**Product**
A battery-powered hexacopter that sprays field crops from a few metres up.

**Who needs it and why**
- Farms and spraying contractors with plots that are too small, wet or steep for a tractor.
- We sell through dealers, who repair aircraft in season with hand tools.
- A mid-priced product. Price matters, but a lost spraying day costs the owner more.
- 2,000 aircraft a year.

**Work**
- Carries 10 L (10 kg) of liquid.
- Hovers 9 minutes with a full tank, with a fifth of the charge left.
- Empties the tank in 4 minutes or less.
- Covers a 3 m swath from 2 m above the crop.
- Senses its height over the crop, and obstacles ahead and behind.
- If one rotor stops with a full tank, the others have the thrust to bring it down.

**Size and mass**
- Packed for the road: within 1.1 × 1.1 m and 0.7 m high, with nothing loose.
- At most 20 kg with its battery and an empty tank.
- 150 mm of free ground under the tank and its plumbing, for stubble.

**Must fit**
- The dealers' standard battery: 44.4 V, 16 Ah, 20 C, 136 × 195 × 80 mm, 4.2 kg.

**Handling**
- Refilling and battery changes need no tools.
- A dealer can replace a damaged arm without taking the body apart.

**Environment**
- Pesticide, fertiliser, dust and rain; rinsed with a hose after work.
- Electronics in the body to IP65.
- Stored down to −20 °C.
- Survives a 3 g landing on both skids with a full tank.

# The design

**What a full tank asks of each rotor**

The parts budget is 15.7 kg with the battery. Wiring, hoses and fixings tend to grow, so I size the rotors for 18 kg dry and 28 kg full. Hover is then 28 × 9.81 / 6 = 46 N a rotor.

If one rotor stops, the one opposite must be throttled back to keep the aircraft level. Four rotors then carry 275 / 4 = 69 N each. I ask for 105 N at the peak, which also leaves thrust for gusts.

The battery holds 44.4 × 16 = 710 Wh. Hover takes an estimated 3.7 kW with 584 mm (23 inch) propellers, so four fifths of the charge last 710 × 0.8 / 3,700 = 0.153 h, or 9.2 minutes. Hover power rises roughly as the diameter falls, and 22 inch propellers would give 8.8 minutes. Larger ones hover longer but lengthen and load the arms, so I take the smallest size that meets the time on this estimate. Rotors stand 730 mm from the centre and from each other, which leaves 146 mm between propeller circles.

**Heavy things near the middle, within reach**

The tank hangs between the legs, and the battery lies on the tank, under the body. A battery on the roof would load the canopy, which is otherwise a 2 mm shell, and bring the heavy leads near the compass. Here the pack slides in from the nose, under two straps. The filler stands 236 mm behind the centre, clear of the body and between the rear arms.

The price is a centre of mass slightly aft. The pack sits 38 mm back and the liquid of a full tank about 45 mm, which alone moves it (4.2 × 38 + 10 × 45) / 28 = 22 mm. The rear rotors trim that out.

**Arms that fold into a ring**

Arms that fold downward would swing the drop rods inward. A side arm's rod reaches 224 mm from the arm's axis and would strike the lower rung. Arms that pull off leave loose pieces. So each arm folds level, by 113 degrees, about a pin 341 mm from the centre and 29 mm to one side. A clip on the next hinge catches the folded tube. With the blades folded inward the aircraft measures about 1,000 × 900 mm.

**A hinge lock without play**

Peak thrust bends the hinge with 105 × 0.389 = 41 N m. A drop-in locking pin 29 mm from the pivot, with 0.1 mm of play, would let the rotor wander 1.3 mm and hammer the joint. Instead the two hinge halves lap in a scarf, and a threaded sleeve wedges them together on a 4 degree cone. Seven turns free it. The sleeve keeps 5 mm of spare travel, which takes up 0.7 mm of wear and moulding scatter on the diameter. An O-ring drags against loosening.

The inner arm is 40 × 1.5 mm tube in 6061-T6, the outer 30 × 1 mm in 7075-T6. Where the outer tube leaves the hinge, 105 × 0.302 = 31.7 N m on 639 mm³ gives 50 MPa. Carbon of the same section would save about 0.2 kg over the six outer tubes; aluminium takes rivets and cross holes more simply.

**One moulding joins six arms**

Two plates with separate clamps would need many pieces and still no sealed bay. At this volume a single PA6-GF30 moulding pays for its tool. It holds each arm over 79 mm, and 24 mm high spokes above and below its deck carry the bending from the wiring bay to the outer wall. The arm sockets are bored in a jig, which saves six slides in the mould.

**Motors, pods and blades**

Hover takes 1.35 N m at 4,100 rpm from a motor rated at 1.6. Peak thrust needs about 1.35 × 105 / 46 = 3.1 N m, against a peak of 4. The motor is a bought 62 × 20 mm stator and magnet ring on a turned carrier and bell, with two 688 bearings. The bell's spigot is 0.06 mm oversize, so the steel ring stays tight in frost.

The pod is two A380 die castings that clamp the tube. Pegs in both halves enter the tube and set the rotor upright. The finned floor cools the controller.

Moulded PA6-GF30 blades turn on 5 mm shoulder screws between two yokes. An estimated pull of 2.5 kN at top speed puts 2,500 / 39 = 64 MPa on the screw in double shear. The blade's nylon eye is the weaker place: it sees 2,500 / 95 = 26 MPa on average and far more at the edge of its hole, so it needs an overspeed test.

**Spray under the rotors**

Nozzles hang under the side and rear arms, so the downwash takes the spray down and the aircraft flies away from it. Four tips at 0.8 L/min give 3.2 L/min. Each of two 3.5 L/min diaphragm pumps feeds one side through its own flow meter. Across the line of flight the nozzles stand about 365, 730 and 365 mm apart, so the middle relies on the fans' overlap.

The tank is rotomoulded HDPE, which suits the volume and takes 21 blind inserts. Their spacing scatters, so whatever bridges two of them has slots.

**Legs that also hang the tank**

At 3 g each leg takes 28 × 9.81 × 3 / 4 = 206 N. The 20 × 1.2 mm 7075-T6 leg leans 20 degrees and is weakest at the slot for the tank bolt, 357 mm up. There 206 × sin 20° × 0.357 = 25 N m on about 185 mm³ gives some 135 MPa, far below the yield of about 500. The skid stands on its end pads and sees 206 × 0.17 = 35 N m on 270 mm³, or 130 MPa. The moulded leg socket is the weaker link: its two inner M3 screws each see about 0.55 kN in their inserts if the tank gives the legs no bracing. A bolt through socket and leg holds if the clamp creeps.

**Current and water**

Supply pairs run inside the arms to a power board in the bay. All six rotors draw 84 A in hover and more than three times that for seconds at peak; the pack gives 320 A and its connector 300 A. The shafts alone take 6 × 3.1 × 649 / 44.4 = 272 A at peak, so losses of a tenth would overload the connector; the flight controller must be set to cap the total. Foam gaskets, squeezed from 3 to 2 mm, close the canopy and the bay, and a membrane vent lets the barometers breathe. The pods drain instead, so their electronics are potted. Three radars look ahead, behind and down.

**Making, assembly and service**

Frame, covers, hinges and tees are injection moulded, with their tube seats bored or reamed. Tubes are sawn, and those that take screws or rivets are drilled in jigs; flat plates are laser-cut.

The board and arms go into the frame first, then the lower cover and leg ladders. The tank comes up complete with pumps, radars and battery plate. Pods, drop rods, safety switch, avionics, canopy and propellers follow. Sealed plugs let a pump or the whole tank come off with the body shut. For an outer arm the dealer lifts the canopy and tray, unplugs the harness, cuts the hose ties, pulls off any nozzle hose, backs off the lock sleeve and draws the pivot screw.

**Verdict against the brief**

- **10 L:** met by calculation, as the modelled tank holds about 11 L; to be measured.
- **Hover, 9 minutes:** 9.2 by calculation, but not shown; to be tested. The shafts alone take 6 × 1.35 × 429 = 3.48 kW, so 9 minutes at 28 kg need motors and controllers that are 92% efficient together. If they fall short, the propellers must grow or the mass come down.
- **Emptying:** met, 10 / 3.2 = 3.1 minutes.
- **Swath and sensing:** to be tested.
- **One rotor out:** thrust met, 69 of 105 N. The motors then run above their rating and heading control is lost, so the descent must be tested.
- **Packed size:** met, about 1,000 × 900 × 612 mm, held by clips.
- **Mass:** met at the 15.7 kg budget and at the 18 kg used for sizing; to be weighed.
- **Free ground:** met, 170 mm under the tank outlet.
- **Battery fit, refilling and battery change:** met, without tools. The 136 mm wide pack lies between rails 194 mm apart, 51 mm under the lower cover; cap, straps and plug open by hand.
- **Arm replacement:** missed; the canopy and tray must come off to unplug an outer arm, and the lower cover too for an inner one. Only the frame stays whole. Before release, each arm's harness must get a sealed plug at the hinge, which frees an outer arm from outside, and a way must be found to reach an inner arm's bolts from outside without letting water in. The plug has to carry the arm's peak current and fit the hinge's 32 mm cable way beside the slack for the fold; the bolts have their heads under the canopy and their nuts under the lower cover. The model has neither change yet.
- **3 g landing:** met by calculation for the legs and skids; the moulded sockets with their inserts, the tees and the tank clamps are to be tested.
- **IP65, hose rinsing and −20 °C storage:** to be tested.
- **Pesticide, fertiliser and dust:** not shown; covers, lenses and the open motors need exposure tests.
- **Cost:** not costed; parts and moulds must be priced at 2,000 a year before release.

There is no stop button. The radio disarms the motors, and only the battery plug isolates the power. A stray command could start the propellers while someone reaches past them to fill the tank, so a sealed safety switch with a lamp is bonded into the frame's tail wall, facing whoever stands at the filler. Through it the flight controller blocks all six throttles by itself when the battery is plugged in and after each landing, and frees them only 15 s after the switch is pressed, which is time to step clear. In flight the switch does nothing. This lock-out is to be tested.

design.py (build123d, millimetres) builds the pieces and their assembly, and ends with product, the parts list, where each made piece names the folder of its shop programs. Its other words: bodies: what moves as one, the first standing still; joins: how the copies of a body hold; joints: a tree, each at 0 in the pose drawn; after: joints that move first; holds_by: the pair that keeps a setting, or hand, or load; stops: copies that meet at the end of a range; order: each copy with the way it comes from, and how far; show: about six seconds of the product at work; comes_out: pulls right out; carries: the load of its use; yearly: how many are made in a year; spec: the ratings, loads, sizes and flows of such a product; drives: what moves each axis; tools: tool points with their payload; balances: it walks, flies, swims or balances; harnesses: wires and cables with their ends, holds and runs, cut to length. Part 1 of 4:

FILE: design.py
"""Six-rotor crop sprayer, 10 L, with arms that fold into a ring. The nose points to -y; arm 1 lies along +x."""
import functools
from math import atan2, cos, degrees, hypot, radians, sin, sqrt, tan

from build123d import *


# ---- Layout
ARM_COUNT = 6
ARM_STEP = 360 / ARM_COUNT
ARM_Z = 530  # arm axes above the floor
ROTOR_R = 730  # half the wheelbase
HINGE_R = 341
NOZZLE_ARMS = (0, 1, 2, 3)  # the side and rear arms
DRAFT = 1
SLOPE = tan(radians(DRAFT))
BORE_SLOPE = tan(radians(0.6))  # ribs, bores and side cores
SHUT_SLOPE = tan(radians(3.5))  # where cavity and core shut on each other
SEAT_PLAY = 0.1  # a bored seat over its tube
STRETCH = 0.025  # rubber over its tube
DRILL_POINT = 118
PITCH = {3: 0.5, 4: 0.7, 5: 0.8}
CLEAR = {3: 3.4, 4: 4.5}
SEAL_WASHER, PLAIN_WASHER, LARGE_WASHER = (7, 3.2, 0.5), (9, 4.3, 0.8), (12, 4.3, 1)  # nylon M3, ISO 7089 M4, ISO 7093 M4: outside, bore, thickness
SHOULDER, SHOULDER_PLAY = {5: (9, 4, 2, 8), 6: (10, 4.5, 2.4, 9.5)}, 0.03  # shoulder screws: head, its height, neck, thread with the neck; the play comes off the shoulder
COARSE, RUN_OUT, THREAD_STOCK = 3, 5, 1.7  # the pitch of threads in plastic, which are chased on a lathe and not moulded
BOLT_DEPTH, NUT_DEPTH = 0.613 * COARSE, 0.541 * COARSE

# ---- Electrics
VOLTS, HOVER_AMPS, PHASE_AMPS = 44.4, 14, 20  # a pod, with a full tank
PEAK_THRUST = 105  # newtons a rotor at 6200 rpm; hover with a full tank takes 46 at 4100 rpm
PWM_PINS = [*(f"MOTOR{n + 1}" for n in range(ARM_COUNT)), "PUMP1", "PUMP2", "GND"]
SENSOR_PINS = ["CANH", "CANL", "FLOW1", "FLOW2", "EMPTY", "VSENSE", "ISENSE", "GND"]
SENSOR_RAILS = ["+5V_FRONT", "+5V_REAR", "+5V_KEEL"]  # one for each radar; the flow meters share the rear one
RADAR_PINS = [[rail, "CANH", "CANL", "GND"] for rail in SENSOR_RAILS]
SPRAY_UNITS = {"pump1": ["VPUMP", "GND", "PUMP1"], "pump2": ["VPUMP", "GND", "PUMP2"], "meter1": [SENSOR_RAILS[1], "GND", "FLOW1"], "meter2": [SENSOR_RAILS[1], "GND", "FLOW2"],
               "float": ["EMPTY", "GND"]}
SPRAY_PINS = [*(net for nets in SPRAY_UNITS.values() for net in nets), *RADAR_PINS[1]]

# ---- Body; heights from the arm axes
BODY_PLAN = [(166, 30), (137, 66), (131, 117), (46, 166)]  # a quarter of the canopy's rim
FRAME_INSET, FRAME_WALL, FRAME_TOP, FRAME_BOTTOM = 2.4, 4, 30, -25
FRAME_FACE = BODY_PLAN[0][0] - FRAME_INSET
SWITCH_AT, SWITCH_HOLE, SWITCH_FLANGE, SWITCH_DEPTH = (12, FRAME_FACE - 0.6, 12), 12, 17, 16  # the safety switch, on a spot face in the tail wall, above the deck and under the canopy's rim
DECK, RIB, RIB_H = 2.3, 2.2, 18
SPOKE_H = 24  # a spoke, above and below the deck, leads the arms' bending from each corner of the bay to the outer wall
FRAME_COVE, SHELL_COVE, STEP_COVE = 1.2, 1, 0.6  # inside corners of the frame, of both covers, and of their steps and grooves
BAY_R = 82  # to the flats of the six-sided wiring bay
BAY_OUT = BAY_R + FRAME_WALL
SOCKET_R, SOCKET_CORE, SOCKET_WAY, SOCKET_FLOOR = 23.6, 20.4, 34, 84.8
SOCKET_POCKETS = [(86.5, 92), (96.5, 124.5), (127.5, 159)]  # between the bulkheads that carry the tube
ARM_BOLTS, ARM_BOLT_SEAT, ARM_PAD_R = (110, 144), 24.5, 6.5
SPACER_D, SPACER_L, SPACER_SEAT = 8, 40, 18.6  # each arm bolt clamps a spot face in the tube's upper wall through a spacer, which passes the lower wall
BUNG_L, BUNG_BORE, BUNG_CABLE = 12, 10, (5, 5)  # a foam plug closes each tube round its harness; as squeezed
FRAME_SPOKES, FOOT_SPOKE = [((0, 98), (0, 161)), ((84, 48.5), (131.3, 76))], ((84.5, 49), (144, 50))  # a quarter; under the deck at a leg, the spoke runs through two of its bosses
FRAME_RIBS = [((0, 124), (46, 124)), ((110, 22), (110, 64)), ((110, 64), (86, 107))]  # a quarter
GRILLE_COUNT, GRILLE_PITCH, GRILLE_W, GRILLE_H = 9, 9, 4, 1.6
BOSS_R, BOSS_CORE, INSERT_D, INSERT_L = 4.4, 3.4, 4, 6
PILOT_D = 2.4  # for 2.9 tapping screws
CANOPY_SCREWS, CANOPY_SEAT = [(41, 146), (121, 60)], 29  # a quarter
POST, POST_BOTTOM = (73, 42), -32  # a corner post of the bay: tray above, board below
TAIL_POST = (0, 148)  # under the tray's tongue
COVER_SCREWS = [(0, 111), (0, -111), (122, 32), (122, -32), (-122, 32), (-122, -32)]
FOOT_SCREWS = [(x, y) for x in (99, 121) for y in (-18, 18)]  # of a leg socket; y from the leg
GASKET_T, GASKET_GAP, GASKET_W, GASKET_INSET = 3, 2, 3.2, 0.4  # self-adhesive foam, squeezed by a third when the covers seat on their bosses
GASKET_KERB, GASKET_PLAY = 1.5, 0.2  # what keeps a gasket in its track
CANOPY_WALL, CANOPY_RIM, CANOPY_LEAN = 2, 26, 7
VISOR_Z, VISOR_Y = 0.5, (-163, -151)  # the nose of the skirt hangs lower
CROWN_STEP = (20, 30)
CROWN = [  # the canopy's heights from the middle outward, nose to tail: a broad spine between two low wings
    (44, 44, 44, 43, 42, 41, 39, 37, 35, 33),
    (51, 51, 51, 50, 48, 46, 44, 41, 38, 35),
    (61, 61, 61, 60, 54, 49, 47, 44, 41, 38),
    (71, 71, 71, 70, 64, 52, 49, 47, 43, 40),
    (78, 78, 77, 76, 70, 54, 51, 48, 45, 41),
    (81, 81, 80, 78, 73, 55, 51, 49, 45, 42),
    (82, 82, 81, 79, 73, 55, 51, 49, 46, 42),
    (82, 82, 81, 78, 72, 54, 51, 49, 45, 42),
    (80, 80, 79, 76, 67, 52, 50, 48, 45, 41),
    (76, 76, 75, 71, 57, 50, 48, 46, 43, 40),
    (68, 68, 67, 60, 50, 48, 45, 42, 40, 38),
    (55, 55, 54, 50, 47, 45, 43, 40, 38, 35),
    (42, 42, 42, 42, 42, 41, 39, 37, 35, 33),
]
SCOOP_LIP, SCOOP_RISE, SCOOP_FLANK, SCOOP_PLAN = (0, -140, 54), 10, 35, [(57, -14), (22, 76)]  # a ramp cut into the spine's nose
WELL_R, WELL_FLOOR = 3.7, 2
CANOPY_WELL_R, CANOPY_SLOT = 3.9, (4.6, 3.6)  # slot and washer leave each screw 0.5 either way, for the scatter of shrinkage
COVER_PLAN = [(163.1, 29), (152.5, 42), (92, 42), (92, 94), (130.8, 94), (128.3, 115.2), (45.2, 163.1)]  # notched for the legs
COVER_TUCK = [11, 11, 0.4, 0.4, 0.4, 9, 11, 11]  # how far each side draws in toward the floor
COVER_FLOOR, COVER_WALL = -44, 2
GROMMETS, BREATHER_AT = [(0, 74), (0, -74)], (-34, 58)  # for the spray and radar harnesses; the barometers' static port
GROMMET_HOLE, GROMMET_BORE, GROMMET_RIM = 12, 7.2, 2
COVER_DRAINS = [(0, 145), (0, -145), (104, 22), (-104, 22)]  # one in each field outside the bay's gasket, for what gets in at the legs and through the arms
GLAND_AT, GLAND_HOLE, GLAND_BORE, LEAD_PITCH = (62, -21), (54, 16), 7, 18  # the battery socket passes this hole, so that the cover comes off
BATTERY_LEADS = [(GLAND_AT[0], GLAND_AT[1] + s * LEAD_PITCH / 2) for s in (1, -1)]  # plus, minus
TRAY_T, TRAY_PLAN = 1.5, [(52, -92), (80, -48), (80, 48), (24, 66), (24, 142), (8, 154)]  # its tongue holds the compass away from the heavy currents
TRAY_SLOTS, TRAY_SLOT = [(52, 22)], (36, 22)  # a quarter
TRAY_WINDOWS, TRAY_WINDOW = [(0, 0), (0, 72)], (46, 24)
BOARD_PLAN, BOARD_T, BOARD_HOLE, LEAD_HOLE = [(79, 46), (52, 62)], 2, 3.2, 5.4

OUTLET_RING, THROTTLE_RING = 27, 42  # the arms' sockets on the power board
SPRAY_SOCKET, RADAR_SOCKET, REGULATOR_SOCKET, PWM_SOCKET, SENSOR_SOCKET = (0, 47), (0, -39), (-52, -27), (48, 26), (-54, 17)

# ---- Arms; x from the hinge pin
INNER_D, INNER_WALL = 40, 1.5
OUTER_D, OUTER_WALL = 30, 1
COLLAR_R, COLLAR_L = 24.5, 6
PIN_Y, PIN_D = -29, 6
FOLD = 113
ROOT_START, ROOT_SEAT, ROOT_R = -73, -15, 23
BAND, BAND_R = (-11, 15), 24
LOCK_D, LOCK_THREAD, LOCK_TRAVEL = 39, (45, 73), 21  # M39 x 3 on the folding half
LOCK_CONE, LOCK_PLAY = [(21.5, 15), (19.6, 42)], 0.01  # a self-locking cone of 4 degrees, on which the sleeve wedges both halves of the scarf together
TAKE_UP = 5  # free travel left to the sleeve when it is wedged: 0.7 on the cone's diameter, for moulding scatter and wear
DRAG_RING, DRAG_GROOVE, DRAG_AT = (35, 2), (38.4, 2.5), 82.2  # an O-ring in the sleeve drags on the tip's nose, so that the sleeve can't shake loose
SCARF, SCARF_GAP, SCARF_PROUD = [(11, -1), (40, 1)], 0.04, 0.3  # two half shells lap; the folding one stands proud by what draft takes off their edges
LUG_R, LUG_Z, FORK_Z, FORK_BACK, FORK_FLOOR = 9, 20, 15.6, -7, -5
KNUCKLE_R, KNUCKLE_PLAY = 6.5, 0.2
KNUCKLE_CORES = [((0, PIN_Y), 2), ((8.5, -26), 2.25), ((9.5, -20), 1.5)]  # place and radius: the pivot's, and two round ones with a web between them that carries the arm's lift
HEEL, STOP_WALL = (12, 15.7), 5.5  # the folded stop: its face's span from the pin, and the wall behind it
ROOT_RIVETS, RIVET_HOLE = (-57, -27), 3.1  # blind rivets, as the tube's wall is too thin for a thread
TIP_END, TIP_SEAT = 87, 42
TIP_RIVETS, TIP_RIVET_HOLE, TIP_RIVET_SINK, TIP_RIVET_SEAT = (52, 65), 3.3, 6.8, 17.2  # their heads lie under the thread's root
SLEEVE_START, SLEEVE_END, SLEEVE_R, SLEEVE_TAPER = BAND[1] + TAKE_UP, 85, 25.2, 2.6
CLIP_AT, CLIP_REACH, CLIP_W, CLIP_RANGE = (-4, 34), 64.6, 11, (-3, 185)
CLIP_SWING = ARM_STEP + 90 - FOLD  # square to the folded tube
CLIP_LUG_R, CLIP_LUG_Z, CLIP_Z, CLIP_THROAT = 5.5, 10, 21, 6.5
CLIP_EDGE = [(-10, 21), (8, 21), (29, 13), (43, 14), (55, 19.5), (67, 21), (77, 19.5), (87, 24), (89, 20), (74, 13)]  # the upper half
CLIP_POCKET = [(10, 16), (29, 9), (45, 9)]

# ---- Pods; from the rotor's axis and the arm's
POD_R, POD_TOP, POD_BOTTOM, POD_WALL, POD_DECK, POD_GAP = 35.5, 14, -17, 1.5, 2.5, 0.2
NECK_START, NECK_END, NECK_R, POD_SEAT, NECK_WAY = -88, -38, 17.5, -42, 11
PEG_X, PEG_D, PEG_L = -65, 5, 1.8  # a peg in each half enters the tube: they set the rotor upright and keep the pod on
NOSE_X, NOSE_W, NOSE_TOP, NOSE_BOTTOM = 46, 44, 8, -14
NOSE_ROOT, NOSE_CHEEK = (15, 31), [(20, 27.5), (36.5, 22.5)]  # the nose tapers from the drum, and is cored beside its screws
POD_SCREWS = [(x, s * y) for x, y in ((-80, 19), (-50, 19), (41.5, 17.5)) for s in (1, -1)]
POD_BOSS_R, POD_BOSS_Z = 3.8, 8
POD_LAND_R, POD_NIP = 3.4, 0.1  # lands under the nose's screws meet once the clamp has taken up the casting's scatter
LENS_W, LENS_Z, LENS_BACK, LENS_X, LENS_WALL = 24, (-10, 4), 42.3, 50.5, 1.6
FIN_H, FIN_PITCH, FIN_W = 3, 5, 1.8
ROD_PAD_Z, ROD_SCREW_Y = -21, 13.5
ESC_SCREWS, ESC_TOP = [(0, 23), (0, -23)], -4
GAP_PAD, ESC_GAP = (34, 30, 2), 1.6  # a soft pad leads the controller's heat into the pod's floor
PHASE_X, PHASE_HOLE, PHASE_BORE, PHASE_RIM, PHASE_SPREAD = 25, 10, 6.5, 1.5, 1.8
TAB_T, TAB_WELL = 1.6, (12, 3)  # the phase leads pass the controller's tab and are soldered from below, in a well that is then potted
DRAINS, DRAIN_D = [(24, 10)], 5  # a quarter
CARRIER_SCREW_R, CARRIER_FLANGE, CARRIER_HUB_R = 15.5, 16, 18.5
MOTOR_R, COLUMN_R, COLUMN_Z, STATOR_SEAT = 34.5, 11, (12, 43), 20
STATOR_R, STACK_Z, STATOR_TEETH, MAGNETS = 31, (STATOR_SEAT, 40), 24, 28  # 6220
RING_IN, RING_Z = 33, (18, 44.5)
RING_SPIGOT, RING_SPIGOT_BORE, RING_PRESS = 4, 31.4, 0.06  # the ring is pressed and bonded onto the bell, and stays tight in frost
SHAFT_D, BEARING_D, BEARING_W, BEARING_LAND = 8, 16, 5, 10.6  # 688
SHAFT_END, SHAFT_PRESS, SHAFT_HEAD, PILOT_R, PILOT_PLAY = 9.5, 0.03, 2, 5, 0.04
BEARING_SEAT = BEARING_D - 0.01
SHIM_T, CIRCLIP_T, CIRCLIP_GROOVE = 0.5, 0.7, 6  # DIN 6799
BELL_Z, BELL_RIM, BELL_TOP, BELL_SEAT_R = COLUMN_Z[1] + SHIM_T, 45.5, 52, 14.5
BELL_WINDOWS, WINDOW_D, WINDOW_R = 8, 14.5, 23
HUB_SCREW_R = 10
YOKE_T, YOKE_R, YOKE_END_R, YOKE_BOSS_R, YOKE_HOLE = 3.5, 15, 10, 13.5, (21.5, 9)
BLADE_PIVOT, BLADE_ROOT_R, BLADE_ROOT_T, WASHER_T, BUSH_D = 37, 14, 6, 0.8, 12
BLADE_PIN, BLADE_PIN_L = 5, 14  # a ground shoulder bears in both yokes
HUB_GAP = BLADE_ROOT_T + 2 * WASHER_T
BUSH_L, BUSH_BORE = HUB_GAP - 0.4, BLADE_PIN + 0.1  # short, so that the locknut can spring the yokes onto the washers and set the friction
BLADE_Z = BELL_TOP + YOKE_T + HUB_GAP / 2
HUB_TOP = BELL_TOP + 2 * YOKE_T + HUB_GAP
BLADE_FOLD = (-120, 120)  # the shank meets the hub
BLADE = [  # from the pivot: x, leading edge, trailing edge, pitch angle, thickness, edge land, camber
    (3, 12, -12, 0, 5.6, 4.4, 0), (12, 11.5, -12, 0, 5.6, 4, 0), (22, 13, -15, 5, 5.4, 2.8, 0.2), (34, 19, -22, 11, 5, 1.8, 0.8),
    (48, 26, -25, 13, 4.6, 1.2, 1.4), (64, 29, -25, 13, 4.4, 1, 1.7), (90, 28, -24, 12, 4.1, 1, 1.7), (125, 25, -22, 11, 3.6, 1, 1.5),
    (165, 22, -20, 9, 3.1, 1, 1.3), (210, 18, -17, 8, 2.5, 1, 1.1), (255, 14, -14, 7, 1.8, 1, 0.8),
]

# ---- Drop rods; from the arm's axis
ROD_D, ROD_WALL, ROD_Z = 15, 1, (-116, -158)
MOUNT_R, MOUNT_FLANGE, MOUNT_FLANGE_R, MOUNT_WAIST, SPIGOT_L = 10, 3.5, 17.5, -74, 16
INLET_Z, INLET_ANGLE, INLET_L, HOSE_D, FEED_D = -104, 45, 36, 6, 8
INLET_BOSS_R, INLET_BOSS_L, STEM_START, STEM_WALL = 5.2, 22, 6, 1  # a steel stem is bonded into the boss
INLET_WINDOW = [(13.6, -2.5), (18.5, -2.5), (18.5, 2.5), (10, 2.5)]  # it cores the boss out; along and across the stem
UNION_START, UNION_L, HOSE_TIES = 24, 36, (228, 510)
VALVE_Z, TIP_CAP_X, TIP_CAP_Z = -180, -5, (-198, -224)

# ---- Landing gear; along a leg from its skid's axis
SKID_X, PAD_R, SPLAY, LEG_Y = 288, 15.5, 20, 68
LEG_D, LEG_WALL, SKID_WALL, RUNG_D, RUNG_WALL = 20, 1.2, 1, 18, 1
SKID_HALF, PAD_GRIP, PAD_BELT, PAD_NOSE = 248, 52, 16, 9
LEG_FULL = (ARM_Z + FRAME_BOTTOM - PAD_R) / cos(radians(SPLAY))  # to the frame's underside
LEG_TOP_X = SKID_X - LEG_FULL * sin(radians(SPLAY))
LEG_START, LEG_END = 15, 510
LOW_RUNG, HIGH_RUNG, PLUG_Z = 137, 357, 436
TEE_R, TEE_HALF, TEE_BRANCH, TEE_SCREW, TEE_SEAT = 13, 22, 42, 30, 14
RUNG_TEE_R, RUNG_TEE_HALF, RUNG_BRANCH, RUNG_START = 12.6, 17, 32, 15
CLAMP_PAD = 20  # from the leg's axis to the tank's insert
HANG_SLOT = (6.2, 4.2)  # through leg and clamp, along the skid: a pair takes up 2.2 either way in the distance of the tank's hanger inserts
FOOT_L, FOOT_FLANGE, FOOT_EAR, FOOT_SLIT, FOOT_BOLTS, FOOT_BOLT_X = 54, 5, 5.4, 2.4, (-30, -46), -17
FOOT_PIN, FOOT_FLAT = -38, (3, 13.1)  # a bolt through socket and leg carries the tank if the clamp creeps
PLUG_X, PLUG_SIZE, PLUG_PIN, PLUG_MOUTH, HOLDER_BACK = 22, (14, 34), 9, -6, 20
PLUG_EAR, PLUG_FLANGE = 22, (52, 3)  # the socket's flange is screwed to the back of its holder
HOLDER_BOLTS, HOLDER_BOLT_Y = (-7, 7), -20

# ---- Tank; in the aircraft's frame
TANK_WALL, TANK_ROUND, TANK_BOTTOM, TANK_BELT, TANK_DECK, TANK_TOP = 3, 7, 228, 300, 349, 371
TANK_NOSE, TANK_TAIL, TANK_KEEL = -150, 298, 86
STUD, HANG_STUD, STUD_FLANGE, STUD_FLOOR = (9, 7.5), (13, 11), 2, 1  # blind moulded-in M4 inserts, width and depth; they stand proud, so that screws clamp on metal
TANK_SIDE = [(-86, TANK_BOTTOM), (110, TANK_BOTTOM), (TANK_TAIL, 288), (TANK_TAIL, TANK_TOP), (-96, TANK_TOP), (-108, TANK_DECK), (-136, TANK_DECK), (TANK_NOSE, 332), (TANK_NOSE, 290)]
TANK_PLAN = [(120, TANK_NOSE), (176, -110), (176, 130), (124, 174), (66, 186), (66, 280), (48, TANK_TAIL)]
TROUGH, TROUGH_LEAN, TANK_COVE = (-97, 97, -170, 150), 18, 5
NOSE_NOTCH, NOSE_NOTCH_Z, NOSE_NOTCH_LEAN = (46, 76, -170, -126), 338, 35  # one on each side of the plate's tongue
STRAP_WAY, STRAP_WAY_LEAN = (160, 30, 4), 55  # two channels lead the straps under the plate and stiffen the deck
FILLER_Y, FILLER_D, FILLER_TOP, FILLER_THREAD = 236, 100, 404, 18
OUTLET_Y, OUTLET_D, OUTLET_END, OUTLET_THREAD, SUMP_R, SUMP_FLAT, SUMP_Z = 62, 36, 198, 9, 41, 23, 215
SPOUT_WALL, SPOUT_FLANGE, SPOUT_SPIGOT, SPOUT_LEDGE = 4, (4, 2.5), 2, 2.5  # the two welded necks
CAP_R, CAP_H, CAP_WALL, CAP_LOBES, SEAL_D, SEAL_BORE, SEAL_T, SEAL_SEAT, SEAL_GAP, VENT_D = 61, 30, 2.3, 10, 96, 88, 3, 1.8, 2, 12
PLATE_PLAN, PLATE_T, PLATE_BREAK = [(28, -122), (34, -106), (90, -106), (90, 142)], 1.5, 0.3
PLATE_Z = TANK_DECK + STUD_FLANGE
PLATE_SCREWS = [(s * 80, y) for s in (1, -1) for y in (-94, 128)]
PLATE_SCREW_SLOT, PUMP_SLOT, RADAR_SLOT = (8, 4.8), (6.5, 4.5), (5.5, 4.5)  # they take up 4, 2.5 and 1.5 either way in the distance of the tank's inserts
PLATE_SLOT, PLATE_SLOT_AT, PLATE_SLOT_PITCH, PLATE_SLOT_ROWS = (50, 6), (35, -54), 17, 4
PLATE_WINDOW, PLATE_WINDOW_Y = (104, 128), 60  # under the pack
PACK, PACK_Y = (136, 195, 80), 38  # 12S 16 Ah
PACK_PAD, PACK_PAD_X = (10, 180, 2), (-61, 61)  # non-slip strips under it
PACK_Z = PLATE_Z + PLATE_T + PACK_PAD[2]
STRAP_Y, STRAP_W, STRAP_T, STRAP_SLOT = (-5, 85), 25, 1.5, 8
PUMP_X, PUMP_Z, PUMP_SCREWS = 68, 200, (-16, 100)
OUTLET_PORT, PUMP_INLET = (7.5, 26), 93  # both face aft, so that the suction hoses pull off and the strainer comes out
PORT_Z, PORT_REACH, METER_L, METER_STEM, METER_KNEE, METER_RISE = 186, 34, 46, 12, 8, 45
RADAR, RADAR_Z, RADAR_SCREW = (72, 66, 24), 303, (27, 10)
BRACKET_Y, BRACKET_T, BRACKET_WINDOW = -72, 1.5, (38, 46)
KEEL_TIES, TAIL_TIE, SADDLE_T, SADDLE_BRIDGE = (45, 135), (240, 335), 2, (10, 0, 4.5)  # cable tie mounts


# ---- Outlines and features that several pieces share
X, Y, Z = Vector(1, 0, 0), Vector(0, 1, 0), Vector(0, 0, 1)
BASE = (Align.CENTER, Align.CENTER, Align.MIN)
CUT = Mode.SUBTRACT


def both_sides(half):
    """An outline from its right half."""
    return [*half, *((-x, y) for x, y in reversed(half))]


def all_round(quarter):
    """An outline or a pattern from its rear right quarter, anticlockwise."""
    return both_sides([*((x, -y) for x, y in reversed(quarter)), *quarter])


def on_circle(r, count, start=0):
    return [(r * cos(radians(start + 360 * k / count)), r * sin(radians(start + 360 * k / count))) for k in range(count)]


def hexagon(to_flat):
    return on_circle(to_flat / cos(radians(30)), 6, 30)


def inset(outline, by):
    """An anticlockwise outline with its sides moved inward; by may list the side before each corner."""
    by = by if isinstance(by, list) else [by] * len(outline)
    sides = []
    for (x0, y0), (x1, y1), d in zip([outline[-1], *outline], outline, by):
        n = Vector(y0 - y1, x1 - x0).normalized()
        sides.append((n.X, n.Y, n.X * x1 + n.Y * y1 + d))
    return [((c * e - b * f) / (a * e - b * d), (a * f - c * d) / (a * e - b * d)) for (a, b, c), (d, e, f) in zip(sides, [*sides[1:], sides[0]])]


def tapered(outline, levels, plane=Plane.XY):
    """A drafted prism through levels (height, inset)."""
    return Solid.make_loft([plane * Wire.make_polygon([(x, y, z) for x, y in inset(outline, by)]) for z, by in levels], ruled=True)


def parted(outline, low, high, by=0, slope=SLOPE):
    """A prism that is drafted both ways from the parting at z = 0; a negative slope gives a pocket."""
    return tapered(outline, [(z, by + abs(z) * slope) for z in (low, 0, high)])


def swung(points, angle, to):
    """Points turned about the origin, which then moves to another place."""
    c, s = cos(radians(angle)), sin(radians(angle))
    return [(to[0] + x * c - y * s, to[1] + x * s + y * c) for x, y in points]


def oblong(x0, x1, y0, y1):
    return [(x0, y0), (x1, y0), (x1, y1), (x0, y1)]


def strip(a, b, width):
    side = Vector(a[1] - b[1], b[0] - a[0]).normalized() * width / 2
    return [(p[0] + s * side.X, p[1] + s * side.Y) for p, s in ((a, -1), (b, -1), (b, 1), (a, 1))]


def turned(profile, at=(0, 0, 0), along=Z):
    """A closed profile (radius, height) revolved about a line."""
    plane = Plane(at, z_dir=along)
    return Solid.revolve(plane * Face(Wire.make_polygon([(r, 0, z) for r, z in profile])), 360, Axis(at, along))


def spindle(steps, at=(0, 0, 0), along=Z):
    """A solid of revolution through steps (radius, height)."""
    return turned([(0, steps[0][1]), *steps, (0, steps[-1][1])], at, along)


def block(x0, x1, y0, y1, z0, z1):
    return Solid.make_box(x1 - x0, y1 - y0, z1 - z0, Plane((x0, y0, z0)))


def hole(at, along, d, depth, **more):
    return dict(at=tuple(Vector(at)), along=tuple(along), d=d, depth=depth, **more)


def tapped(at, along, size, thread, depth=None):
    return hole(at, along, size - PITCH[size], depth or thread + 3 * PITCH[size], tap=size, tap_depth=thread)


def drillings(holes):
    """What drills, reamers and taps take away."""
    tools = []
    for h in holes:
        r, depth = h["d"] / 2, h["depth"]
        wide, deep = h.get("tap", h.get("ream", 0)) / 2, h.get("tap_depth", depth - 0.5)
        mouth = [(wide, 0), (wide, deep), (r, deep)] if wide else [(r, 0)]
        tools.append(turned([(0, 0), *mouth, (r, depth), (0, depth + r * tan(radians(90 - h.get("point", DRILL_POINT) / 2)))], h["at"], h["along"]))
    return tools


def ring(outside, inside, height, z=0):
    with BuildPart() as part:
        with BuildSketch(Plane.XY.offset(z)):
            Circle(outside / 2)
            Circle(inside / 2, mode=CUT)
        extrude(amount=height)
    return part.part


def tube(d, wall, start, end, holes=(), along=Z):
    with BuildPart() as part:
        with BuildSketch(Plane(along * start, z_dir=along)):
            Circle(d / 2)
            Circle(d / 2 - wall, mode=CUT)
        extrude(amount=end - start)
        if holes:
            add(drillings(holes), mode=CUT)
    return part.part


def creases(solid):
    """The edges at which two faces meet at an angle."""
    normals = {}
    for face in solid.faces():
        for edge in face.edges():
            normals.setdefault(edge, []).append(face.normal_at(edge @ 0.5))
    return [edge for edge, pair in normals.items() if pair[0].get_angle(pair[-1]) > 3]


def corners_of(solid, floors):
    """The edges round these faces, and those that rise from them."""
    feet = {corner for floor in floors for corner in floor.vertices()}
    return [edge for edge in solid.edges() if feet.intersection(edge.vertices())]


def from_middle(spots):
    """A place at each spot whose x points away from the pattern's middle: the line along which a moulding shrinks."""
    mid_x, mid_y = (sum(values) / len(spots) for values in zip(*spots))
    return [Pos(x, y) * Rot(0, 0, degrees(atan2(y - mid_y, x - mid_x))) for x, y in spots]


def radial(k):
    return X.rotate(Axis.Z, k * ARM_STEP)


# ---- Body
BODY_OUTLINE = all_round(BODY_PLAN)
CANOPY_SPOTS = all_round(CANOPY_SCREWS)
POSTS = all_round([POST])
TRAY_POSTS = [*POSTS, TAIL_POST]
FOOT_SPOTS = [(s * x, s * (leg + y)) for s in (1, -1) for leg in (-LEG_Y, LEG_Y) for x, y in FOOT_SCREWS]
FRAME_HOLES = [h for k in range(ARM_COUNT) for h in (  # the sockets are bored in a jig, not drawn on six slides
    hole(radial(k) * (FRAME_FACE + 1), -radial(k), INNER_D + SEAT_PLAY, FRAME_FACE + 1 - SOCKET_FLOOR),
    hole(radial(k) * BAY_OUT, -radial(k), SOCKET_WAY, FRAME_WALL + 1),
    *(hole(radial(k) * r + Z * ARM_BOLT_SEAT, -Z, 4.2, 8) for r in ARM_BOLTS))]
FRAME_HOLES += [hole(Vector(SWITCH_AT) + Y, -Y, d, depth, point=point) for d, depth, point in ((SWITCH_FLANGE + 1, 1, 180), (SWITCH_HOLE + SEAT_PLAY, FRAME_WALL + 1, DRILL_POINT))]


def boss(spot, height, r=BOSS_R):
    """A drafted boss from the parting, upward or downward."""
    return spindle([(r, 0), (r - abs(height) * SLOPE, height)], spot)


def insert_hole(spot, height):
    way = 1 if height > 0 else -1
    seat = height - way * (INSERT_L + 1)
    return spindle([(INSERT_D / 2, height), (INSERT_D / 2, seat), (BOSS_CORE / 2, seat), (BOSS_CORE / 2 - 0.2, way * DECK)], spot)


def pilot_hole(spot, height, depth=14):
    return spindle([(PILOT_D / 2 + 0.05, height), (PILOT_D / 2 - 0.1, height - depth * (1 if height > 0 else -1))], spot)


def make_centre_frame(drilled=True):
    """One moulding: a deck on the parting, ribbed above and below, round an open wiring bay."""
    socket_mid, socket_l = (BAY_R + FRAME_FACE) / 2, FRAME_FACE - BAY_OUT
    with BuildPart() as pockets:
        for x0, x1 in SOCKET_POCKETS:
            add(tapered(oblong(x0, x1, -SOCKET_R, SOCKET_R), [(-DECK, 0), (SOCKET_R, SOCKET_R * SLOPE)]))
        with BuildSketch(Plane.YZ):
            Circle(SOCKET_CORE)
            Rectangle(2 * SOCKET_CORE, DECK, align=(Align.CENTER, Align.MAX))
        extrude(amount=FRAME_FACE, mode=Mode.INTERSECT)
    with BuildPart() as socket:
        with Locations((socket_mid, 0, 0)):
            Cylinder(SOCKET_R, socket_l, rotation=(0, 90, 0))
        split(bisect_by=Plane.XY)
        for s in (1, -1):
            cheek = strip((BAY_R + 2, s * 22.1), (FRAME_FACE - 2, s * 22.1), 2.6)
            add(tapered(cheek, [(FRAME_BOTTOM + 1, 0.3), (0, 0)]))
        for (_, x0), (x1, _) in zip(SOCKET_POCKETS, SOCKET_POCKETS[1:]):
            add(tapered(oblong(x0 + 0.1, x1 - 0.1, -21.7, 21.7), [(FRAME_BOTTOM + 1, 0.4), (0, 0)]))
    pads = Compound([spindle([(ARM_PAD_R + 0.1, SOCKET_CORE - 1.8), (ARM_PAD_R + 0.2, SOCKET_CORE + 1), (ARM_PAD_R, ARM_BOLT_SEAT)], (r, 0)) for r in ARM_BOLTS])
    with BuildPart() as kerbs:  # the canopy's gasket lies between these and the canopy's skirt
        for a, b in zip(BODY_OUTLINE, [*BODY_OUTLINE[1:], BODY_OUTLINE[0]]):
            side = Vector(b) - Vector(a)
            rib, top = oblong(-RIB / 2, RIB / 2, FRAME_INSET + 2, FRAME_INSET + FRAME_WALL + 2), FRAME_TOP + GASKET_KERB
            add([tapered(rib, [(0, 0), (top, top * BORE_SLOPE)], Plane(Vector(a) + side * u, side, Z)) for u in ((0.25, 0.75) if side.length > 55 else (0.5,))])
        seat = FRAME_INSET + GASKET_INSET + GASKET_W + GASKET_PLAY
        add(tapered(BODY_OUTLINE, [(-1, 0), (FRAME_TOP, 0)]) + tapered(BODY_OUTLINE, [(FRAME_TOP, seat), (top + 1, seat + 0.1)]), mode=Mode.INTERSECT)
    with BuildPart() as frame:
        add(parted(BODY_OUTLINE, FRAME_BOTTOM, FRAME_TOP, FRAME_INSET))
        for z in (FRAME_BOTTOM, FRAME_TOP):
            wall = FRAME_INSET + FRAME_WALL
            add(tapered(BODY_OUTLINE, [(DECK / 2 * z / abs(z), wall), (z, wall - abs(z) * SLOPE)]), mode=CUT)
        add([parted(hexagon(BAY_OUT), FRAME_BOTTOM, FRAME_TOP - 5), kerbs.part, boss(TAIL_POST, FRAME_TOP, 3.5)])
        with PolarLocations(0, ARM_COUNT):
            add(socket.part)
        ribs = {((sx * a[0], sy * a[1]), (sx * b[0], sy * b[1]), high) for lines, high in ((FRAME_SPOKES, SPOKE_H), (FRAME_RIBS, RIB_H)) for a, b in lines for sx in (1, -1) for sy in (1, -1)}
        for a, b, high in sorted(ribs):  # under the leg sockets the bosses take the ribs' place
            add(parted(strip((-b[0], b[1]) if a[1] == b[1] else a, b, RIB), -high if a[0] == 0 else -1, high, slope=BORE_SLOPE))
        for wall_end, (x, y) in zip(FOOT_SPOKE, FOOT_SCREWS[::2]):
            add([tapered(strip(a, b, RIB), [(-SPOKE_H, SPOKE_H * BORE_SLOPE), (0, 0)]) for a, b in zip(all_round([wall_end]), all_round([(x, LEG_Y + y)]))])
        add(parted(hexagon(BAY_R), FRAME_BOTTOM, FRAME_TOP, slope=-SLOPE), mode=CUT)
        with PolarLocations(0, ARM_COUNT):
            add(pockets.part, mode=CUT)
            add(pads)  # the bolts draw the tube against these
        for x, y in POSTS:
            add([parted(strip((x, y), (x * 1.15, y * 1.15), RIB), FRAME_BOTTOM + 1, RIB_H, slope=BORE_SLOPE), boss((x, y), FRAME_TOP, 3.5), boss((x, y), POST_BOTTOM, 3.5)])
        for first in range(0, len(FOOT_SPOTS), 4):
            a, b, c, d = FOOT_SPOTS[first:first + 4]
            add([tapered(strip(p, q, RIB), [(FRAME_BOTTOM, 0.3), (0, 0)]) for p, q in ((a, b), (c, d), (a, c), (b, d))])
        add([boss(s, CANOPY_SEAT) for s in CANOPY_SPOTS] + [boss(s, FRAME_BOTTOM) for s in FOOT_SPOTS] + [boss(s, FRAME_BOTTOM, 3.4) for s in COVER_SCREWS])
        for s in (1, -1):
            with Locations((0, s * FRAME_FACE, 0)), GridLocations(GRILLE_PITCH, 1, GRILLE_COUNT, 1):
                add(tapered(oblong(-GRILLE_W / 2, GRILLE_W / 2, -GRILLE_H, GRILLE_H), [(FRAME_BOTTOM, 0.5), (0, 0)]))
        decks = [f for f in frame.faces().filter_by(Plane.XY).filter_by_position(Axis.Z, -0.6 * DECK, 0.6 * DECK) if f.area > RIB_H ** 2]  # the fields between sockets and ribs
        fillet([e for e in corners_of(frame.part, decks) if max(v.Z for v in e.vertices()) < FRAME_TOP - 1], FRAME_COVE)
        add([insert_hole(s, CANOPY_SEAT) for s in CANOPY_SPOTS] + [insert_hole(s, FRAME_BOTTOM) for s in FOOT_SPOTS], mode=CUT)
        add([pilot_hole(s, z) for spots, z in ((TRAY_POSTS, FRAME_TOP), (POSTS, POST_BOTTOM), (COVER_SCREWS, FRAME_BOTTOM)) for s in spots], mode=CUT)
        if drilled:
            add(drillings(FRAME_HOLES), mode=CUT)
    return frame.part


def crown(wall=0):
    """All that lies under the canopy's sculpted top or, with a wall, under its inside."""
    dx, dy = CROWN_STEP
    sections = []
    for j, row in enumerate(CROWN):
        y, n = (j - len(CROWN) // 2) * dy, len(row) - 1
        points = [Vector(i * dx, y, row[abs(i)] - wall) for i in range(-n, n + 1)]
        corners = [points[-1], (n * dx, y, -10), (-n * dx, y, -10), points[0]]
        sections.append(Wire([Edge.make_spline(points, parameters=list(range(len(points)))), *(Edge.make_line(a, b) for a, b in zip(corners, corners[1:]))]))
    ramp = Plane(Pos(Vector(SCOOP_LIP) - Z * wall) * Rot(SCOOP_RISE, 0, 0))
    return Solid.make_loft(sections) - tapered(both_sides(SCOOP_PLAN), [(z, -z / tan(radians(SCOOP_FLANK))) for z in (0, 20)], ramp)


def under_rim(reach=300):
    """All that lies under the canopy's rim."""
    side = [(-reach, -reach), (reach, -reach), (reach, CANOPY_RIM), (VISOR_Y[1], CANOPY_RIM), (VISOR_Y[0], VISOR_Z), (-reach, VISOR_Z)]
    return Solid.extrude(Face(Wire.make_polygon([(-reach, y, z) for y, z in side])), X * 2 * reach)


def make_canopy():
    ledge, top, lean = FRAME_TOP + GASKET_GAP, 90, tan(radians(CANOPY_LEAN))
    wells = [spindle([(CANOPY_WELL_R + 1.5, CANOPY_SEAT), (CANOPY_WELL_R + 2.5, top)], s) for s in CANOPY_SPOTS]
    with BuildPart() as skirt_room:
        add(tapered(BODY_OUTLINE, [(-5, CANOPY_WALL - 0.6), (ledge, CANOPY_WALL)]))
        fillet(corners_of(skirt_room.part, skirt_room.faces().group_by(Axis.Z)[-1]), STEP_COVE)
        add(wells, mode=CUT)
    with BuildPart() as room:
        add(tapered(BODY_OUTLINE, [(z, 5.4 + (z - ledge) * SLOPE) for z in (ledge - 1, top)]))  # the step presses the gasket
        add(crown(CANOPY_WALL), mode=Mode.INTERSECT)
        add(wells, mode=CUT)
        walls = [f for f in room.faces() if min(v.Z for v in f.vertices()) < ledge]
        fillet([e for f in walls for e in f.edges() if e.center().Z > ledge], SHELL_COVE)
    with BuildPart() as canopy:
        add(tapered(BODY_OUTLINE, [(-4, -0.6), (CANOPY_RIM + 2, 0), (top, (top - CANOPY_RIM) * lean)]))
        add(crown(), mode=Mode.INTERSECT)
        add(skirt_room.part, mode=CUT)
        add(room.part, mode=CUT)
        add(under_rim(), mode=CUT)
        add([spindle([(CANOPY_WELL_R, CANOPY_SEAT + WELL_FLOOR), (CANOPY_WELL_R + 1, top)], s) for s in CANOPY_SPOTS], mode=CUT)
        with BuildSketch(Plane.XY.offset(CANOPY_SEAT)), Locations(*from_middle(CANOPY_SPOTS)):
            SlotOverall(*CANOPY_SLOT)
        extrude(amount=WELL_FLOOR, mode=CUT)
    return canopy.part


CANOPY_GASKET = (inset(BODY_OUTLINE, FRAME_INSET + GASKET_INSET), GASKET_W)
BAY_GASKET = (hexagon(BAY_OUT), FRAME_WALL)


def gasket(outline, width):
    with BuildPart() as part:
        with BuildSketch():
            Polygon(*outline, align=None)
            Polygon(*inset(outline, width), align=None, mode=CUT)
        extrude(amount=GASKET_T)
    return part.part


def make_canopy_gasket():
    return gasket(*CANOPY_GASKET)


def make_bay_gasket():
    return gasket(*BAY_GASKET)


BRANCH_AT = (132, 12, COVER_FLOOR - 8)  # the hose tee under each side
BRANCH_SCREWS = [(s * BRANCH_AT[0], BRANCH_AT[1] - s * 12) for s in (1, -1)]


def make_lower_cover():
    outline, inside = all_round(COVER_PLAN), COVER_FLOOR + COVER_WALL
    tuck = [*COVER_TUCK[:0:-1], *COVER_TUCK[:-1]] * 2
    depth, lip = FRAME_BOTTOM - COVER_FLOOR, FRAME_BOTTOM - GASKET_GAP
    walls = [COVER_WALL * hypot(1, t / depth) for t in tuck]
    seal, groove = hexagon(BAY_R + FRAME_WALL / 2), FRAME_WALL / 2 + GASKET_PLAY  # the bay's gasket lies in a groove on this hollow ridge
    ridge = lambda *levels: tapered(seal, [(z, -half) for z, half in levels]) - tapered(seal, levels)
    with BuildPart() as room:
        add(tapered(outline, [(inside, [t * (1 - COVER_WALL / depth) + w for t, w in zip(tuck, walls)]), (FRAME_BOTTOM, walls)]))
        add(ridge((inside, groove + 1.3), (lip + GASKET_KERB, groove + 1)), mode=CUT)
        add([spindle([(WELL_R + 1.9, inside), (WELL_R + 1.6, FRAME_BOTTOM)], s) for s in COVER_SCREWS], mode=CUT)
        add([spindle([(3.1, inside), (2.9, COVER_FLOOR + 11)], s) for s in BRANCH_SCREWS], mode=CUT)
        fillet([e for e in creases(room.part) if min(v.Z for v in e.vertices()) < inside + 1], SHELL_COVE)
    with BuildPart() as hollow:
        add(ridge((COVER_FLOOR, groove - 0.2), (lip - COVER_WALL, groove - 0.5)))
        fillet(hollow.edges().group_by(Axis.Z)[-1], SHELL_COVE)
    with BuildPart() as track:
        add(ridge((lip, groove), (FRAME_BOTTOM, groove + 0.1)))
        fillet(track.edges().group_by(Axis.Z)[0], STEP_COVE)
    with BuildPart() as cover:
        add(tapered(outline, [(COVER_FLOOR, tuck), (FRAME_BOTTOM, 0)]))
        face, foot = COVER_PLAN[-1][1], COVER_PLAN[-1][1] - COVER_TUCK[-1]
        bar = tapered(oblong(-GRILLE_W / 2, GRILLE_W / 2, foot - 3, face + GRILLE_H), [(COVER_FLOOR, [0.8, 0, 0.8, COVER_TUCK[-1]]), (FRAME_BOTTOM, [0.5, 0, 0.5, 0])])
        with PolarLocations(0, 2), GridLocations(GRILLE_PITCH, 1, GRILLE_COUNT, 1):
            add(bar)
        add(room.part, mode=CUT)
        add([hollow.part, track.part], mode=CUT)
        floor = FRAME_BOTTOM - WELL_FLOOR
        add([spindle([(WELL_R + 0.3, COVER_FLOOR), (WELL_R, floor), (CLEAR[3] / 2, floor), (CLEAR[3] / 2, FRAME_BOTTOM)], s) for s in COVER_SCREWS], mode=CUT)
        add([pilot_hole(s, COVER_FLOOR, 9) for s in BRANCH_SCREWS], mode=CUT)
        with BuildSketch(Plane.XY.offset(COVER_FLOOR)):
            with Locations(*GROMMETS, BREATHER_AT):
                Circle(GROMMET_HOLE / 2)
            with Locations(*COVER_DRAINS):
                Circle(DRAIN_D / 2)
            with Locations(GLAND_AT):
                SlotOverall(*GLAND_HOLE, rotation=90)
        extrude(amount=COVER_WALL, mode=CUT)
    return cover.part


def make_lead_gland():
    """It buttons into the lower cover and seals on both battery leads."""
    with BuildPart() as gland:
        for z, height, rim in ((-GROMMET_RIM, GROMMET_RIM, GROMMET_RIM), (0, COVER_WALL, 0.2), (COVER_WALL, GROMMET_RIM, 1.2)):
            with BuildSketch(Plane.XY.offset(z)):
                SlotOverall(*(size + 2 * rim for size in GLAND_HOLE), rotation=90)
            extrude(amount=height)
        with GridLocations(1, LEAD_PITCH, 1, 2):
            Hole(GLAND_BORE / 2)
    return gland.part


def make_avionics_tray():
    with BuildPart() as tray:
        with BuildSketch() as plan:
            Polygon(*both_sides(TRAY_PLAN), align=None)
            fillet(plan.vertices(), 6)
            with Locations(*all_round(TRAY_SLOTS)):
                SlotOverall(*TRAY_SLOT, rotation=90, mode=CUT)
            with Locations(*TRAY_WINDOWS):
                SlotOverall(*TRAY_WINDOW, rotation=90, mode=CUT)
            with Locations(*TRAY_POSTS):
                Circle(CLEAR[3] / 2, mode=CUT)
        extrude(amount=TRAY_T)
    return tray.part


def make_power_board():
    with BuildPart() as board:
        with BuildSketch():
            Polygon(*all_round(BOARD_PLAN), align=None)
            with Locations(*POSTS):
                Circle(BOARD_HOLE / 2, mode=CUT)
            with Locations(*BATTERY_LEADS):
                Circle(LEAD_HOLE / 2, mode=CUT)
        extrude(amount=BOARD_T)
    return board.part


# ---- Arms
RIVET_WAYS = (Y, Z, -Y)
RIVET_SEAT = ROOT_R + 0.8
INNER_SPAN = (SOCKET_FLOOR + 0.2, HINGE_R + ROOT_SEAT)
OUTER_SPAN = (HINGE_R + TIP_SEAT, ROTOR_R + POD_SEAT)
SPACER_END, SPOT_FACE_D = SPACER_SEAT - SPACER_L, SPACER_D + 0.2
INNER_HOLES = [*(hole(X * r + way * INNER_D / 2, -way, d, 4) for r in ARM_BOLTS for way, d in ((Z, 4.2), (-Z, SPACER_D + 0.5))),
               *(hole(X * (HINGE_R + x) + way * INNER_D / 2, -way, RIVET_HOLE, 3) for x in ROOT_RIVETS for way in RIVET_WAYS)]
SPOT_FACES = [hole(X * r, Z, SPOT_FACE_D, SPACER_SEAT, point=180) for r in ARM_BOLTS]
OUTER_HOLES = [*(hole(X * (HINGE_R + x) + way * OUTER_D / 2, -way, TIP_RIVET_HOLE, 3) for x in TIP_RIVETS for way in (Y, -Y)),
               *(hole(X * (ROTOR_R + PEG_X) + way * OUTER_D / 2, -way, PEG_D, 3) for way in (Z, -Z))]
PIN_HOLE = hole((0, PIN_Y, LUG_Z), -Z, PIN_D - 0.2, 2 * LUG_Z + 2, ream=PIN_D)
ROOT_HOLES = [hole(X * ROOT_START, X, INNER_D + SEAT_PLAY, ROOT_SEAT - ROOT_START), PIN_HOLE, hole((*CLIP_AT, CLIP_LUG_Z), -Z, 4.2, 2 * CLIP_LUG_Z + 1),
              *(hole(X * x + way * RIVET_SEAT, -way, RIVET_HOLE, 6) for x in ROOT_RIVETS for way in RIVET_WAYS)]
TIP_HOLES = [hole(X * TIP_END, -X, OUTER_D + SEAT_PLAY, TIP_END - TIP_SEAT), PIN_HOLE,
             *(hole(X * x + way * LOCK_D / 2, -way, d, depth) for x in TIP_RIVETS for way in (Y, -Y) for d, depth in ((TIP_RIVET_SINK, LOCK_D / 2 - TIP_RIVET_SEAT), (TIP_RIVET_HOLE, 6)))]
BEYOND_SCARF = [(SCARF[0][0], -60), (120, -60), (120, 60), (SCARF[1][0], 60), SCARF[1], SCARF[0]]


def make_inner_arm():
    return tube(INNER_D, INNER_WALL, *INNER_SPAN, [*INNER_HOLES, *SPOT_FACES], X)


def make_outer_arm():
    return tube(OUTER_D, OUTER_WALL, *OUTER_SPAN, OUTER_HOLES, X)


def make_root_collar():
    """Stretched over the tube, it seals the socket's mouth."""
    bore = INNER_D / 2 * (1 - STRETCH)
    with BuildPart() as collar:
        with BuildSketch(Plane.XZ):
            Polygon((bore, 0), (COLLAR_R, 0), (COLLAR_R - 0.2, COLLAR_L / 2), (COLLAR_R - 2.5, COLLAR_L), (bore, COLLAR_L), align=None)
        revolve()
    return collar.part


def root_core(start=ROOT_START):
    """The cable way through the hinge's fixed half, as moulded."""
    r = lambda x: INNER_D / 2 - 0.15 - (x - ROOT_START) * BORE_SLOPE
    return spindle([(r(start), start), (r(9), 9), (16.5, 13), (16.2, SCARF[1][0] + 1)], along=X)


def fork_core(out=-50):
    """The gap between the pivot lugs."""
    return tapered(oblong(FORK_BACK, SCARF[0][0] + 1, -FORK_Z, FORK_Z), [(-y, (y - PIN_Y - KNUCKLE_R) * BORE_SLOPE) for y in (FORK_FLOOR, out)], Plane.XZ)


def make_hinge_root(drilled=True):
    with BuildPart() as root:
        add(spindle([(ROOT_R - 0.6, ROOT_START), (ROOT_R, ROOT_START + 1), (ROOT_R, BAND[0] - 1), (BAND_R, BAND[0]), (BAND_R, BAND[1]), *LOCK_CONE], along=X))
        with BuildSketch() as lug:
            back, out = FORK_BACK - STOP_WALL, PIN_Y - HEEL[1] - 0.3
            Polygon((back, -8), (back, out), (-2, out), (LUG_R, PIN_Y - 5), (LUG_R + 1.5, -8), align=None)
            fillet(lug.vertices().sort_by(Axis.Y)[:3], 3)
        extrude(amount=LUG_Z, both=True, taper=DRAFT)
        add([boss(CLIP_AT, z, CLIP_LUG_R) for z in (CLIP_LUG_Z, -CLIP_LUG_Z)])
        add(parted(strip((CLIP_AT[0], ROOT_R - 4), CLIP_AT, 4.4), -CLIP_LUG_Z, CLIP_LUG_Z))
        add([spindle([(5, ROOT_R - 1), (3.2, RIVET_SEAT)], X * x, way) for x in ROOT_RIVETS for way in RIVET_WAYS])
        add(parted(BEYOND_SCARF, -30, 30, slope=-BORE_SLOPE), mode=CUT)
        add([root_core(), fork_core()], mode=CUT)
        add([spindle([(r + 0.25, -z), (r, 0), (r + 0.25, z)], at) for at, r, z in (((0, PIN_Y), 2, LUG_Z), (CLIP_AT, 1.7, CLIP_LUG_Z))], mode=CUT)
        if drilled:
            add(drillings(ROOT_HOLES), mode=CUT)
    return root.part


def tip_cores(past=0):
    """The tube's seat as moulded, and the cable way through the scarf."""
    meet = TIP_SEAT - 3
    return [spindle([(OUTER_D / 2 - 0.1 - (TIP_END - x) * BORE_SLOPE, x) for x in (meet, TIP_END + past)], along=X),
            spindle([(16.2 + (meet - x) * SLOPE, x) for x in (-10 - past, meet)], along=X)]

def make_hinge_tip(drilled=True):
    """The folding half; the heel on its knuckle meets the back of the fork when the arm is folded."""
    high, nose = FORK_Z - KNUCKLE_PLAY, DRAG_RING[0] / 2
    stop = [(FORK_BACK - (y + KNUCKLE_R) * BORE_SLOPE + 0.01, -y) for y in HEEL]
    heel = swung([(-6, -1), (-6.4, 1 - HEEL[0]), *stop, (-3.8, -HEEL[1])], FOLD, (0, PIN_Y))  # from where it lies when folded
    with BuildPart() as tip:
        add(spindle([(LOCK_CONE[0][0], 0), *LOCK_CONE, (LOCK_D / 2, LOCK_CONE[1][1] + 1), (LOCK_D / 2, LOCK_THREAD[1]), (nose, LOCK_THREAD[1] + 1), (nose, TIP_END - 1.5), (nose - 0.6, TIP_END)], along=X))
        add(parted([(x, y + SCARF_PROUD) for x, y in BEYOND_SCARF], -30, 30, SCARF_GAP, BORE_SLOPE), mode=Mode.INTERSECT)
        add([boss((0, PIN_Y), z, KNUCKLE_R) for z in (high, -high)])
        add(parted([*heel, (BAND[1] - 0.5, -SLEEVE_R - 0.8), (BAND[1] - 0.5, FORK_FLOOR - 2), (SCARF[0][0] - 0.5, FORK_FLOOR - 2), (1, PIN_Y + 4.5)], -high, high, slope=BORE_SLOPE))
        add([*tip_cores(), *(spindle([(r + 0.25, -high), (r, 0), (r + 0.25, high)], at) for at, r in KNUCKLE_CORES)], mode=CUT)
        if drilled:
            add(drillings(TIP_HOLES), mode=CUT)
    return tip.part


SLEEVE_L, SLEEVE_LIP, SLEEVE_THREAD = (x - SLEEVE_START for x in (SLEEVE_END, LOCK_THREAD[1] + TAKE_UP + 1.5, LOCK_THREAD[0] + TAKE_UP + 0.5))
CONE_SLOPE = (LOCK_CONE[0][0] - LOCK_CONE[1][0]) / (LOCK_CONE[1][1] - LOCK_CONE[0][1])
SLEEVE_CONE = [(LOCK_CONE[0][0] + LOCK_PLAY - (TAKE_UP + z) * CONE_SLOPE, z) for z in (0.6, LOCK_CONE[1][1] - SLEEVE_START)]
SLEEVE_MOUTH = [(SLEEVE_CONE[0][0] + 0.6, 0), *SLEEVE_CONE, (SLEEVE_CONE[1][0], SLEEVE_THREAD)]


def thread_bore(d, floor, mouth, chased):
    """(radius, height) from a bore's floor to its mouth: a thread with its relief, or the drafted stock for it."""
    r, relief = d / 2, floor + RUN_OUT * (1 if mouth > floor else -1)
    stock = [(r - THREAD_STOCK - abs(mouth - floor) * BORE_SLOPE, floor), (r - THREAD_STOCK, mouth)]
    return [(r + 0.2, floor), (r + 0.2, relief), (r, relief), (r, mouth)] if chased else stock


def make_lock_sleeve(chased=True):
    """A bored cone in front, a thread behind it, and the O-ring's groove in the lip."""
    thread, (groove_d, groove_w) = thread_bore(LOCK_D, SLEEVE_LIP if chased else SLEEVE_L, SLEEVE_THREAD, chased), DRAG_GROOVE
    lip = [(LOCK_D / 2 - NUT_DEPTH, z) for z in (SLEEVE_L, SLEEVE_LIP) if chased]
    mouth = [(r if chased else r - 0.3 - z * BORE_SLOPE, z) for r, z in reversed(SLEEVE_MOUTH)]
    with BuildPart() as sleeve:
        with BuildSketch(Plane.XZ):
            Polygon((SLEEVE_R, 0), (SLEEVE_R - SLEEVE_TAPER, SLEEVE_L - 5), (SLEEVE_R - SLEEVE_TAPER - 1, SLEEVE_L - 4.5), (SLEEVE_R - SLEEVE_TAPER - 1.5, SLEEVE_L), *lip, *thread, *mouth, align=None)
            if chased:
                with Locations((0, DRAG_AT - SLEEVE_START)):
                    Rectangle(groove_d, groove_w, mode=CUT)
        revolve()
    return sleeve.part


def clip_pin(way, reach=CLIP_Z):
    return spindle([(2.05, way * CLIP_LUG_Z), (2.05 + (reach - CLIP_LUG_Z) * BORE_SLOPE, way * reach)])


def make_transport_clip():
    """Swung out, its elastic jaw snaps over the folded tube of the next arm."""
    outline, pocket = ([*((x, -z) for x, z in upper), *reversed(upper)] for upper in (CLIP_EDGE, CLIP_POCKET))
    half = CLIP_W / 2
    with BuildPart() as clip:
        add(tapered(outline, [(y, abs(y) * BORE_SLOPE) for y in (-half, 0, half)], Plane.XZ))
        add(tapered(oblong(-20, CLIP_THROAT, -CLIP_LUG_Z, CLIP_LUG_Z), [(y, -abs(y) * BORE_SLOPE) for y in (-half, 0, half)], Plane.XZ), mode=CUT)
        add(spindle([(OUTER_D / 2 + abs(y) * SLOPE, y) for y in (-half, 0, half)], X * CLIP_REACH, Y), mode=CUT)
        for s in (1, -1):
            add(tapered(pocket, [(s * 2, 0.3), (s * half, 0)], Plane.XZ), mode=CUT)
            add(clip_pin(s), mode=CUT)
    return clip.part


# ---- Pods and propellers
CARRIER_SCREWS = on_circle(CARRIER_SCREW_R, 4, 45)
HUB_SCREWS = on_circle(HUB_SCREW_R, 4, 45)
POD_TOP_HOLES = [hole((0, 0, POD_TOP), -Z, 2 * COLUMN_R + SEAT_PLAY, POD_DECK + 1), *(hole((x, y, POD_TOP), -Z, CLEAR[3], POD_DECK + 1) for x, y in CARRIER_SCREWS),
                 hole((PHASE_X, 0, POD_TOP), -Z, PHASE_HOLE, POD_DECK + 1), *(hole((x, y, POD_BOSS_Z), -Z, CLEAR[3], POD_BOSS_Z + 1) for x, y in POD_SCREWS),
                 *(tapped((x, y, POD_GAP), Z, 3, 7.5) for x, y in ESC_SCREWS)]
POD_BASE_HOLES = [*(tapped((x, y, -POD_GAP if x < 0 else -POD_NIP), -Z, 3, POD_BOSS_Z + 0.5) for x, y in POD_SCREWS), *(tapped((0, s * ROD_SCREW_Y, ROD_PAD_Z), Z, 3, 7) for s in (1, -1)),
                  *(hole((x, y, POD_BOTTOM + POD_WALL), -Z, DRAIN_D, POD_WALL + FIN_H + 0.5) for x, y in all_round(DRAINS))]
CAST_SLOPE = tan(radians(3))


def lamp_window(height):
    return tapered(oblong(40, 100, -LENS_W / 2, LENS_W / 2), [(0, -abs(height) * CAST_SLOPE), (height, 0)])


def pod_half(way, height, floor, nose, window):
    """A die-cast half of the pod: drum, lamp nose and half of the tube clamp."""
    lean = lambda z: z * CAST_SLOPE
    edge, inside = 0.8 if way > 0 else 3, height - floor
    mirrored = lambda half: [*((x, -y) for x, y in half), *reversed(half)]
    nose_plan, nose_room = mirrored([NOSE_ROOT, (NOSE_X, NOSE_W / 2)]), mirrored([*NOSE_CHEEK, *((x, LENS_W / 2 + 2) for x in (NOSE_CHEEK[1][0], NOSE_X - POD_WALL))])
    with BuildPart() as half:
        add(spindle([(POD_R, 0), (POD_R - lean(height), way * (height - edge)), (POD_R - lean(height) - edge, way * height)]))
        add(spindle([(NECK_R, NECK_START), (NECK_R, NECK_END - 3), (NECK_WAY + 2.2, NECK_END + 1), (NECK_WAY + 2.2, -25)], along=X))
        add(tapered(nose_plan, [(0, 0), (way * nose, lean(nose) / 2)]))
        add([spindle([(POD_BOSS_R + lean(POD_BOSS_Z), 0), (POD_BOSS_R, way * POD_BOSS_Z)], s) for s in POD_SCREWS if s[0] < 0])
        add([tapered(oblong(x - 2.5, x + 2.5, -y, y), [(0, 0), (way * POD_BOSS_Z, lean(POD_BOSS_Z))]) for x, y in POD_SCREWS if x < 0 < y])
        add(tapered(oblong(NECK_START, 60, -60, 60), [(way * POD_GAP, 0), (way * 30, lean(30) / 2)]), mode=Mode.INTERSECT)
        add([spindle([(POD_LAND_R, way * POD_NIP), (POD_LAND_R, way)], s) for s in POD_SCREWS if s[0] > 0])
        bore = POD_R - POD_WALL
        add(spindle([(bore, 0), (bore - lean(inside), way * (inside - edge * 0.7)), (bore - lean(inside) - edge * 0.7, way * inside)]), mode=CUT)
        add(spindle([(OUTER_D / 2, NECK_START - 1), (OUTER_D / 2, POD_SEAT), (NECK_WAY - 0.2, POD_SEAT + 4), (NECK_WAY - 0.2, -20)], along=X), mode=CUT)
        add(tapered(nose_room, [(0, 0), (way * (nose - POD_WALL), lean(nose))]), mode=CUT)
        add(lamp_window(window), mode=CUT)
        add(spindle([((PEG_D - SEAT_PLAY / 2) / 2 - lean(z), way * (OUTER_D / 2 - z)) for z in (-1, PEG_L)], X * PEG_X))
    return half.part


def make_pod_top(drilled=True):
    casting = pod_half(1, POD_TOP, POD_DECK, NOSE_TOP, LENS_Z[1])
    with BuildPart() as top:
        add(casting)
        add([spindle([(3, POD_GAP), (3.6, POD_TOP - 1)], s) for s in ESC_SCREWS])
        if drilled:
            add(drillings(POD_TOP_HOLES), mode=CUT)
    return top.part
